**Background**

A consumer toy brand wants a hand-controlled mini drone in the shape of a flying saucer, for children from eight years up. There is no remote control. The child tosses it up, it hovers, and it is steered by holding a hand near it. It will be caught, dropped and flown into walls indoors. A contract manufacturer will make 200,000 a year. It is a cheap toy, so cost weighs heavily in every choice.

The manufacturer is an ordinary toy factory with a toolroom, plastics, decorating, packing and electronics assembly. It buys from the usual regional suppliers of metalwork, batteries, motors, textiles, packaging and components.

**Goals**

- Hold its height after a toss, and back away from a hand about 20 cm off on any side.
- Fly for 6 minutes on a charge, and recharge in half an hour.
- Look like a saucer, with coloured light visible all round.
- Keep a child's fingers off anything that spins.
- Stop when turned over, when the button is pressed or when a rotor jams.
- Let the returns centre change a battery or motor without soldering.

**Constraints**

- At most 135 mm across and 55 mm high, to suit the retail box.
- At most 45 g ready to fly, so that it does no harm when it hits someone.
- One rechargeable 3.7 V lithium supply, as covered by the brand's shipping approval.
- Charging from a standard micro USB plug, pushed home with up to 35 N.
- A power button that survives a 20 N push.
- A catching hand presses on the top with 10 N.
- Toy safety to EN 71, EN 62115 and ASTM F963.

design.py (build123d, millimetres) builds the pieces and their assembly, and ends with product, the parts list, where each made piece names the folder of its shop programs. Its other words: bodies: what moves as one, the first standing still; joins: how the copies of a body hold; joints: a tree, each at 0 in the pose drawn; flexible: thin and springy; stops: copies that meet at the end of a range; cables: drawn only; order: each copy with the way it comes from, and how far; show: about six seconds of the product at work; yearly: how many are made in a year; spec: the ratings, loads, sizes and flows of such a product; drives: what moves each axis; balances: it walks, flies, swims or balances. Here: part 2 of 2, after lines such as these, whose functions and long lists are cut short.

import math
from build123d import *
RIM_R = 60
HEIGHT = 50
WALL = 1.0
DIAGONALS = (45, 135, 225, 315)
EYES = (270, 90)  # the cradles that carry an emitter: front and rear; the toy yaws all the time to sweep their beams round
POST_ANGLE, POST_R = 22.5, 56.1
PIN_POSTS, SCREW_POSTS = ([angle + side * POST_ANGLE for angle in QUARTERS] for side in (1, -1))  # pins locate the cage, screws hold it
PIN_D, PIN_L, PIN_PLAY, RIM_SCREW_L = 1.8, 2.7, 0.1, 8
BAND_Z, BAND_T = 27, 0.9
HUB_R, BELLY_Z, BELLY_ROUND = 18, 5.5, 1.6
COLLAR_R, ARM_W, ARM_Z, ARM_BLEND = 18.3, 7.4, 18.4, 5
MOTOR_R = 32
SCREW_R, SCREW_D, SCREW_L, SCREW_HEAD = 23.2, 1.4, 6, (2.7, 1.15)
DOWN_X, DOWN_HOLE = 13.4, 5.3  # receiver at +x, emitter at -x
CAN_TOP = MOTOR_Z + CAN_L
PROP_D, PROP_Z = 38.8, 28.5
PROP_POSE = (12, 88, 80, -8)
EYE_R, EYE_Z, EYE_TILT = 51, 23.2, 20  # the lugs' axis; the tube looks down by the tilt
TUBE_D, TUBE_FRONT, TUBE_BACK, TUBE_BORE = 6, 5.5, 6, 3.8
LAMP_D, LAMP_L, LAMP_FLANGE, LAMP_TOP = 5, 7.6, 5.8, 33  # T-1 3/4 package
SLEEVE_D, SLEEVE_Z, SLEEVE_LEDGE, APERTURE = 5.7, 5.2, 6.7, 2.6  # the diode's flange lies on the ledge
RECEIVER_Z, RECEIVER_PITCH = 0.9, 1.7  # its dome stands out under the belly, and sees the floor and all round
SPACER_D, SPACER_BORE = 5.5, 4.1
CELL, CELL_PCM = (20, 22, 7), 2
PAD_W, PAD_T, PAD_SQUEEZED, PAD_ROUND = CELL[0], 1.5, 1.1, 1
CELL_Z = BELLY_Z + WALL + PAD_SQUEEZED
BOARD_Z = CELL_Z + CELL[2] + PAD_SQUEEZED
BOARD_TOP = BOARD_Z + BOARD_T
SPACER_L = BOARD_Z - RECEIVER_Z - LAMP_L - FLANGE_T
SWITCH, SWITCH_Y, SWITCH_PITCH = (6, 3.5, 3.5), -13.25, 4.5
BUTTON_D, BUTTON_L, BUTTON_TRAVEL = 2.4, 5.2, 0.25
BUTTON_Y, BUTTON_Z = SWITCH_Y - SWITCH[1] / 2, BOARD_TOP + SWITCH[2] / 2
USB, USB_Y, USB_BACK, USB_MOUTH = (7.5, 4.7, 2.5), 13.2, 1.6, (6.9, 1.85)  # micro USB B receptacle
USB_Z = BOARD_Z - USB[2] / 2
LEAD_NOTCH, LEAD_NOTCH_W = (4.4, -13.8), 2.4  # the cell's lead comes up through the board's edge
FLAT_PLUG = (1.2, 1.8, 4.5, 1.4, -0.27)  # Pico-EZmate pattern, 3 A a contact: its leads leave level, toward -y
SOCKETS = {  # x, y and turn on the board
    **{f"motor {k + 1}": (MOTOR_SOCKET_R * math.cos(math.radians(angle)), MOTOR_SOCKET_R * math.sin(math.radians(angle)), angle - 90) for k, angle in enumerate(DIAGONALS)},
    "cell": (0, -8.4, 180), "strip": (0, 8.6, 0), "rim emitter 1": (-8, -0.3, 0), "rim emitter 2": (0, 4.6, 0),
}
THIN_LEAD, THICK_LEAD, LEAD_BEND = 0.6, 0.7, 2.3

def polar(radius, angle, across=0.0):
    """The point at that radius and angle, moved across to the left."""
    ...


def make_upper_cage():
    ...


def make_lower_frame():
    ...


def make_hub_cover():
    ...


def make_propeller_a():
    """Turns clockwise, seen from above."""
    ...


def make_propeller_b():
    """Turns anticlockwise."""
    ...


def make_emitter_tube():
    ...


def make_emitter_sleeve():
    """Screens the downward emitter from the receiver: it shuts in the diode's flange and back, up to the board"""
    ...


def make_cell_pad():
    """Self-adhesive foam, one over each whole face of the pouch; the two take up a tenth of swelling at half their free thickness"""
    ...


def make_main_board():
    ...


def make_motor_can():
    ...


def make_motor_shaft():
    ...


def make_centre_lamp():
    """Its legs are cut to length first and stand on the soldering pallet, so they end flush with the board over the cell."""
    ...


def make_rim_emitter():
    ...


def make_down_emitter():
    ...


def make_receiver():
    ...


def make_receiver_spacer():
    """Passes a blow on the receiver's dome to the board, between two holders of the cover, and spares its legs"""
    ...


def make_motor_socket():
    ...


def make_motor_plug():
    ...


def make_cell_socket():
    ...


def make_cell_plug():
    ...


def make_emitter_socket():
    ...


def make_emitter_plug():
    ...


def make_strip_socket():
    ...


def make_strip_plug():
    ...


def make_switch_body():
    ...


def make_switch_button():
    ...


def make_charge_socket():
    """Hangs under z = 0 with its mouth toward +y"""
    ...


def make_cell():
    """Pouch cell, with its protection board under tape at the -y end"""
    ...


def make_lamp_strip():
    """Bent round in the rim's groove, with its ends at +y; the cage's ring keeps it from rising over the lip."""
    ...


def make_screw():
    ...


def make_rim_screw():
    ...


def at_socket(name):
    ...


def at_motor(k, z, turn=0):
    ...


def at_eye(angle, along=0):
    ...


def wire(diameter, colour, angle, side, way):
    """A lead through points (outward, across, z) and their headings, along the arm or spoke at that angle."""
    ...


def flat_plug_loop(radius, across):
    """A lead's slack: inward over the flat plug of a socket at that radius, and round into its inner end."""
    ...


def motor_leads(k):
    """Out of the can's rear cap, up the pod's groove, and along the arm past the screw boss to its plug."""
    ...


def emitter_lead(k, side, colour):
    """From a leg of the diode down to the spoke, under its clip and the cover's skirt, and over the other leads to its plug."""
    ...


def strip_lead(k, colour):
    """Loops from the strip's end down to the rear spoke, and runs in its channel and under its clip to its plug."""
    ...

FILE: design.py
def cell_lead(k, colour):
    """One of five cores, k from -2 to 2: out of the protection board, up through the board's notch in two rows, and over the switch to its plug."""
    end, z, across = (CELL[1] + CELL_PCM) / 2, CELL_Z + CELL[2] / 2, LEAD_NOTCH[0] + k * THICK_LEAD / 2
    row = THICK_LEAD * (k % 2)
    out, loop = end + LEAD_BEND + row, flat_plug_loop(-SOCKETS["cell"][1], FLAT_PLUG[0] * k)
    top = loop[0][0][2]
    way = [((end, across, z - row), (1, 0, 0)), ((out, across, z + LEAD_BEND), (0, 0, 1)), ((out, across, top - LEAD_BEND - 0.6), (0, 0, 1)),
           ((end - 0.4, across - 1.2 + k * 0.2, top + row), (-0.8, -0.6, 0)), *loop]
    return wire(THICK_LEAD, colour, EYES[0], 1, way)


if __name__ == "__main__":
    can, shaft, prop_a, prop_b = make_motor_can(), make_motor_shaft(), make_propeller_a(), make_propeller_b()
    tube, emitter, pad, screw = make_emitter_tube(), make_rim_emitter(), make_cell_pad(), make_screw()
    rim_screw, motor_socket, motor_plug, emitter_socket, emitter_plug = make_rim_screw(), make_motor_socket(), make_motor_plug(), make_emitter_socket(), make_emitter_plug()
    squeeze = (PAD_T - PAD_SQUEEZED) / 2
    assembly = Compound(children=[
        Location() * make_lower_frame(),  # Lower frame-1
        Location() * make_upper_cage(),  # Upper cage-1
        Location() * make_lamp_strip(),  # Lamp strip-1
        Location() * make_hub_cover(),  # Hub cover-1
        *[Pos(*polar(SCREW_R, angle), ARM_Z) * Rot(180, 0, 0) * screw for angle in DIAGONALS],  # Screw
        *[Pos(*polar(POST_R, angle), BAND_Z) * Rot(180, 0, 0) * rim_screw for angle in SCREW_POSTS],  # Rim screw
        *[at_motor(k, CAN_TOP, DIAGONALS[k]) * can for k in range(4)],  # Motor can
        *[at_motor(k, CAN_TOP) * shaft for k in range(4)],  # Motor shaft
        *[at_motor(k, PROP_Z, PROP_POSE[k]) * prop_a for k in (1, 3)],  # Propeller A
        *[at_motor(k, PROP_Z, PROP_POSE[k]) * prop_b for k in (0, 2)],  # Propeller B
        *[at_eye(angle) * tube for angle in EYES],  # Emitter tube
        *[at_eye(angle, -TUBE_BACK) * emitter for angle in EYES],  # Rim emitter
        Pos(0, 0, CELL_Z) * make_cell(),  # Cell-1
        # The pads are drawn at their free thickness; fitted, they are squeezed by 27 %
        *[Pos(0, 0, z - squeeze) * pad for z in (BELLY_Z + WALL, CELL_Z + CELL[2])],  # Cell pad
        Pos(0, 0, BOARD_Z) * make_main_board(),  # Main board-1
        Pos(0, 0, LAMP_TOP - LAMP_L) * make_centre_lamp(),  # Centre lamp-1
        Pos(-DOWN_X, 0, SLEEVE_Z + SLEEVE_LEDGE) * Rot(0, 180, 0) * make_down_emitter(),  # Down emitter-1
        Pos(-DOWN_X, 0, SLEEVE_Z) * make_emitter_sleeve(),  # Emitter sleeve-1
        Pos(DOWN_X, 0, RECEIVER_Z + LAMP_L) * Rot(0, 180, 0) * make_receiver(),  # Receiver-1
        Pos(DOWN_X, 0, BOARD_Z - SPACER_L) * make_receiver_spacer(),  # Receiver spacer-1
        Pos(0, SWITCH_Y, BOARD_TOP) * make_switch_body(),  # Switch body-1
        Pos(0, BUTTON_Y, BUTTON_Z) * make_switch_button(),  # Switch button-1
        Pos(0, USB_Y, BOARD_Z) * make_charge_socket(),  # Charge socket-1
        *[at_socket(f"motor {k + 1}") * motor_socket for k in range(4)],  # Motor socket
        *[at_socket(f"motor {k + 1}") * motor_plug for k in range(4)],  # Motor plug
        *[at_socket(f"rim emitter {k + 1}") * emitter_socket for k in range(2)],  # Emitter socket
        *[at_socket(f"rim emitter {k + 1}") * emitter_plug for k in range(2)],  # Emitter plug
        at_socket("strip") * make_strip_socket(),  # Strip socket-1
        at_socket("strip") * make_strip_plug(),  # Strip plug-1
        at_socket("cell") * make_cell_socket(),  # Cell socket-1
        at_socket("cell") * make_cell_plug(),  # Cell plug-1
    ])

PINK = "#f95fdc plastic"
MOTOR = "coreless motor 6 x 15, shaft 0.8, 3.7 V, 65000 rpm, 0.78 ohm"
PUSH_SWITCH = "tactile switch 6 x 3.5, side push, long plunger, 12 V 50 mA"
INFRARED = "infrared emitter LED 3 mm, 940 nm, 1.3 V 20 mA"
ROTORS = ("rear right rotor", "rear left rotor", "front left rotor", "front right rotor")
PROPELLERS = ("Propeller B-1", "Propeller A-1", "Propeller B-2", "Propeller A-2")
HANDS = (1, -1, 1, -1)
CONNECTORS = {  # name, grams of the socket and of the plug, copies; motors, emitters, strip and cell are bought with their plugs on
    "Motor": ("keyed wire-to-board connector, 1.2 mm pitch, 2 ways, top mating, 3 A", 0.04, 0.025, 4),
    "Emitter": ("keyed wire-to-board connector, 0.8 mm pitch, 2 ways, top entry, 0.5 A", 0.025, 0.012, 2),
    "Strip": ("keyed wire-to-board connector, 0.8 mm pitch, 3 ways, top entry, 0.5 A", 0.03, 0.016, 1),
    "Cell": ("keyed wire-to-board connector, 1.2 mm pitch, 5 ways, top mating, 3 A a contact", 0.07, 0.06, 1),
}
BOARD_SOCKETS, PLUGS = ([f"{name} {half}-{k + 1}" for name, (*_, copies) in CONNECTORS.items() for k in range(copies)] for half in ("socket", "plug"))
ON_BOARD = ("Centre lamp-1", "Down emitter-1", "Receiver-1", "Switch body-1", "Charge socket-1")
UP, DOWN = [0, 0, 1], [0, 0, -1]

product = {
    "name": "Hand-controlled UFO mini drone",
    "yearly": 200000,
    "pieces": {
        "Lower frame": {"folder": "lower_frame", "material": "PP", "finish": PINK},  # translucent, so that the strip shines through its thin band
        "Upper cage": {"folder": "upper_cage", "material": "PP", "finish": PINK},
        "Hub cover": {"folder": "hub_cover", "material": "PP", "finish": PINK},
        "Propeller A": {"folder": "propeller_a", "material": "PP", "finish": "black plastic"},
        "Propeller B": {"folder": "propeller_b", "material": "PP", "finish": "black plastic"},
        "Emitter tube": {"folder": "emitter_tube", "material": "PP", "finish": "black plastic"},
        "Emitter sleeve": {"folder": "emitter_sleeve", "material": "PP", "finish": "black plastic"},
        "Cell pad": {"folder": "cell_pad", "material": "foam", "finish": "black foam"},
        "Main board": {"folder": "main_board", "material": "FR4", "finish": "green"},
        "Motor can": {"bought": MOTOR, "material": "steel, nickel plated", "finish": "nickel", "grams": 1.6},
        "Motor shaft": {"bought": MOTOR, "material": "stainless steel", "finish": "steel", "grams": 0.087},
        "Cell": {"bought": "lithium polymer pouch cell 702020, 3.7 V, 200 mAh, 30C 6 A, 2C charge, 0.12 ohm, with protection board and 10k thermistor", "material": "foil pouch, lithium polymer", "finish": "silver foil", "grams": 5.5},
        "Lamp strip": {"bought": "flexible LED strip 5 mm, 12 x 2835 red and blue with resistors, 3.7 V 0.3 W", "material": "polyimide", "finish": "dark grey plastic", "grams": 0.95, "flexible": True},
        "Centre lamp": {"bought": "LED 5 mm, green, clear lens, 2.1 V 20 mA", "material": "epoxy", "finish": "clear", "grams": 0.25},
        "Rim emitter": {"bought": INFRARED, "material": "epoxy", "finish": "clear", "grams": 0.08},
        "Down emitter": {"bought": INFRARED, "material": "epoxy", "finish": "clear", "grams": 0.1},
        "Receiver": {"bought": "infrared receiver sensor 38 kHz, round 5 mm, 2.5 to 5.5 V, 1 mA", "material": "epoxy", "finish": "black plastic", "grams": 0.25},
        "Switch body": {"bought": PUSH_SWITCH, "material": "pa6", "finish": "steel", "grams": 0.15},
        "Switch button": {"bought": PUSH_SWITCH, "material": "pom", "finish": "black plastic", "grams": 0.04},
        "Charge socket": {"bought": "micro USB B socket, 5 V 1.8 A", "material": "stainless steel", "finish": "steel", "grams": 0.2},
        "Receiver spacer": {"bought": f"LED spacer, round, {SPACER_D} x {SPACER_L:.1f}, bore {SPACER_BORE}, nylon", "material": "pa6", "finish": "black plastic", "grams": 0.075},
        **{f"{name} {half}": {"bought": bought, "material": "pa6", "finish": "white plastic", "grams": grams}
           for name, (bought, *masses, _) in CONNECTORS.items() for half, grams in zip(("socket", "plug"), masses)},
        "Screw": {"bought": f"TAPPING {SCREW_D}x{SCREW_L}"},
        "Rim screw": {"bought": f"TAPPING {SCREW_D}x{RIM_SCREW_L}"},
    },
    "bodies": {"frame": ["Lower frame-1"], **{name: [f"Motor shaft-{k + 1}", PROPELLERS[k]] for k, name in enumerate(ROTORS)}, "button": ["Switch button-1"]},
    "joins": [
        *[[f"Motor can-{k + 1}", "Lower frame-1", "press"] for k in range(4)],
        *[[f"Motor shaft-{k + 1}", PROPELLERS[k], "press"] for k in range(4)],
        *[[f"Rim emitter-{k}", f"Emitter tube-{k}", "press"] for k in (1, 2)],
        *[[f"Emitter tube-{k}", "Lower frame-1", "snap"] for k in (1, 2)],
        *[[f"Cell pad-{k}", "Cell-1", "glue"] for k in (1, 2)],  # by their own adhesive film
        *[[part, "Main board-1", "solder"] for part in (*ON_BOARD, *BOARD_SOCKETS)],
        ["Down emitter-1", "Emitter sleeve-1", "press"],
    ],
    "joints": [
        *[{"name": name, "type": "hinge", "on": "frame", "moves": name, "at": [*polar(MOTOR_R, DIAGONALS[k]), CAN_TOP], "axis": UP} for k, name in enumerate(ROTORS)],
        {"name": "power button", "type": "slide", "on": "frame", "moves": "button", "at": [0, BUTTON_Y, BUTTON_Z], "axis": [0, 1, 0], "range": [0, BUTTON_TRAVEL]},
    ],
    "stops": [{"joint": "power button", "at": BUTTON_TRAVEL, "between": ["Switch button-1", "Switch body-1"]}],
    # Direct drive, 0.54 mN m an ampere. At half charge the cell's 3.7 V sag to 3.0 V at full throttle: 32,000 rpm, 0.72 mN m, 1.4 A and 15.5 g a rotor.
    # That is 1.6 times the weight, or 1.35 with 15 % lost to the cage. Hovering: 27,500 rpm, 0.53 mN m, 1 A. Stalled: 1.9 mN m, at the 3.5 A that the cell then gives it.
    "drives": [{"joint": name, "by": [f"Motor can-{k + 1}", f"Motor shaft-{k + 1}"], "rated": 0.00072, "peak": 0.0019, "speed": 32000 * 6, "brake": False} for k, name in enumerate(ROTORS)],
    "balances": True,
    # Rails: VBAT, 3.7 V from the cell (6 A at most), 2.9 A hovering and 5.7 A at full throttle, by two red and two black 28 AWG cores to socket J1.
    #        +3V0, 40 mA from regulator U3, for controller U1, inertial sensor U2 and the emitters.
    #        AWAKE, 7 mA from a pin of U1, for the receiver and the centre lamp: dead while the toy is off.
    #        VBUS, 5 V 0.4 A from the micro USB socket J2 to charger U4: nine tenths full in half an hour. U4 stands clear of the cell and sheds its 0.5 W
    #        into the ground plane. It reads the cell's thermistor by the white core and waits outside 3 to 44 deg C. Red lamp D9 shines under a vent until the cell is full, and blinks when it is low.
    #        Q8 joins that lamp to U4's status pin only while the lead is in, so the cell feeds nothing back into VBUS.
    # Motors, 1.4 A each and 3.5 A for a moment: transistors Q1 to Q4 (5 A) with diodes D1 to D4 and shunts R16 to R19, by two leads in each arm to sockets J4 to J7. No brakes or encoders.
    # Rim emitters, 14 mA: pins of U1, by a red and a black lead on the front and the rear spoke to the sockets of D5 and D6.
    # Lamp strip, 2 x 40 mA: transistors Q5 and Q6, by a white, a red and a blue lead on the rear spoke to socket J3.
    # Down emitter, receiver, centre lamp and power button stand in the board on their own legs.
    # Stop, without firmware: the button, or a charging lead through Q7, holds U1 in reset, and resistors then hold all gates low. Each press switches U1 between asleep and ready, always with the rotors off.
    # Stop, by firmware: U2 reads upside down, or a shunt shows a jammed rotor (over 2 A for 0.1 s, which warms its motor by 1 K). The shunts also hold each motor's mean to 1.5 A.
    "cables": [
        *[lead for k in range(4) for lead in motor_leads(k)],
        *[emitter_lead(k, side, colour) for k in range(2) for side, colour in (((1, -1)[k], "red"), ((-1, 1)[k], "black"))],
        strip_lead(-1, "red"), strip_lead(0, "white"), strip_lead(1, "blue"),
        *[cell_lead(k - 2, colour) for k, colour in enumerate(("red", "red", "white", "black", "black"))],
    ],
    # Nothing is soldered in the frame. The plugs lie outside the hub while the board goes in, whose notch slides down the cell's lead; the cell is plugged in last.
    "order": [
        {"put": ["Lower frame-1"]},
        *[{"put": [f"Motor can-{k + 1}", f"Motor shaft-{k + 1}"], "from": UP, "travel": 25} for k in range(4)],
        *[step for k, angle in enumerate(EYES) for step in (
            {"group": f"emitter {k + 1}", "steps": [{"put": [f"Emitter tube-{k + 1}"]}, {"put": [f"Rim emitter-{k + 1}"], "from": [*polar(-math.cos(math.radians(EYE_TILT)), angle), math.sin(math.radians(EYE_TILT))], "travel": 8}]},
            {"put": [f"@emitter {k + 1}"], "from": UP, "travel": 18})],
        {"group": "cell", "steps": [{"put": ["Cell-1"]}, {"put": ["Cell pad-1"], "from": DOWN, "travel": 5}, {"put": ["Cell pad-2"], "from": UP, "travel": 5}]},
        {"put": ["@cell"], "from": UP, "travel": 30},
        {"group": "board", "steps": [
            {"put": ["Main board-1"]},
            {"put": BOARD_SOCKETS, "from": UP, "travel": 5},
            {"put": ["Charge socket-1"], "from": DOWN, "travel": 5},
            {"put": ["Switch body-1", "Switch button-1"], "from": UP, "travel": 5},
            {"put": ["Centre lamp-1"], "from": UP, "travel": 5},
            {"put": ["Receiver spacer-1"], "from": DOWN, "travel": 5},
            {"put": ["Down emitter-1", "Receiver-1"], "from": DOWN, "travel": 10},
            {"put": ["Emitter sleeve-1"], "from": DOWN, "travel": 12}]},
        {"put": ["@board"], "from": UP, "travel": 35},
        {"put": ["Lamp strip-1"], "from": UP, "travel": 8},
        {"put": PLUGS[:-1], "from": UP, "travel": 10},
        {"put": PLUGS[-1:], "from": UP, "travel": 10},
        {"put": ["Hub cover-1"], "from": UP, "travel": 20},
        {"put": [f"Screw-{k + 1}" for k in range(4)], "from": DOWN, "travel": 25},
        {"put": list(PROPELLERS), "from": UP, "travel": 8},
        {"put": ["Upper cage-1"], "from": UP, "travel": 12},
        {"put": [f"Rim screw-{k + 1}" for k in range(4)], "from": DOWN, "travel": 20},
    ],
    "show": [
        {"move": {"power button": BUTTON_TRAVEL}, "seconds": 0.4},
        {"move": {"power button": 0}, "light": True, "seconds": 0.4},
        {"move": {name: 540 * hand for name, hand in zip(ROTORS, HANDS)}, "light": True, "seconds": 1.7},
        {"move": {name: 3600 * hand for name, hand in zip(ROTORS, HANDS)}, "light": True, "seconds": 3.5, "steady": True},
    ],
    "spec": {"size": [2 * RIM_R, 2 * RIM_R, HEIGHT], "volts": 3.7,
             "run_hours": 0.1,
             "loads": [{"on": "Charge socket-1", "newtons": 35, "way": [0, -1, 0], "at": [0, USB_Y, USB_Z]},  # a micro USB plug, pushed home
                       {"joint": "power button", "newtons": 20},
                       {"on": "Upper cage-1", "newtons": 10, "way": DOWN, "at": [0, 0, HEIGHT]}],  # a hand that catches it
             "grams": 35},
}
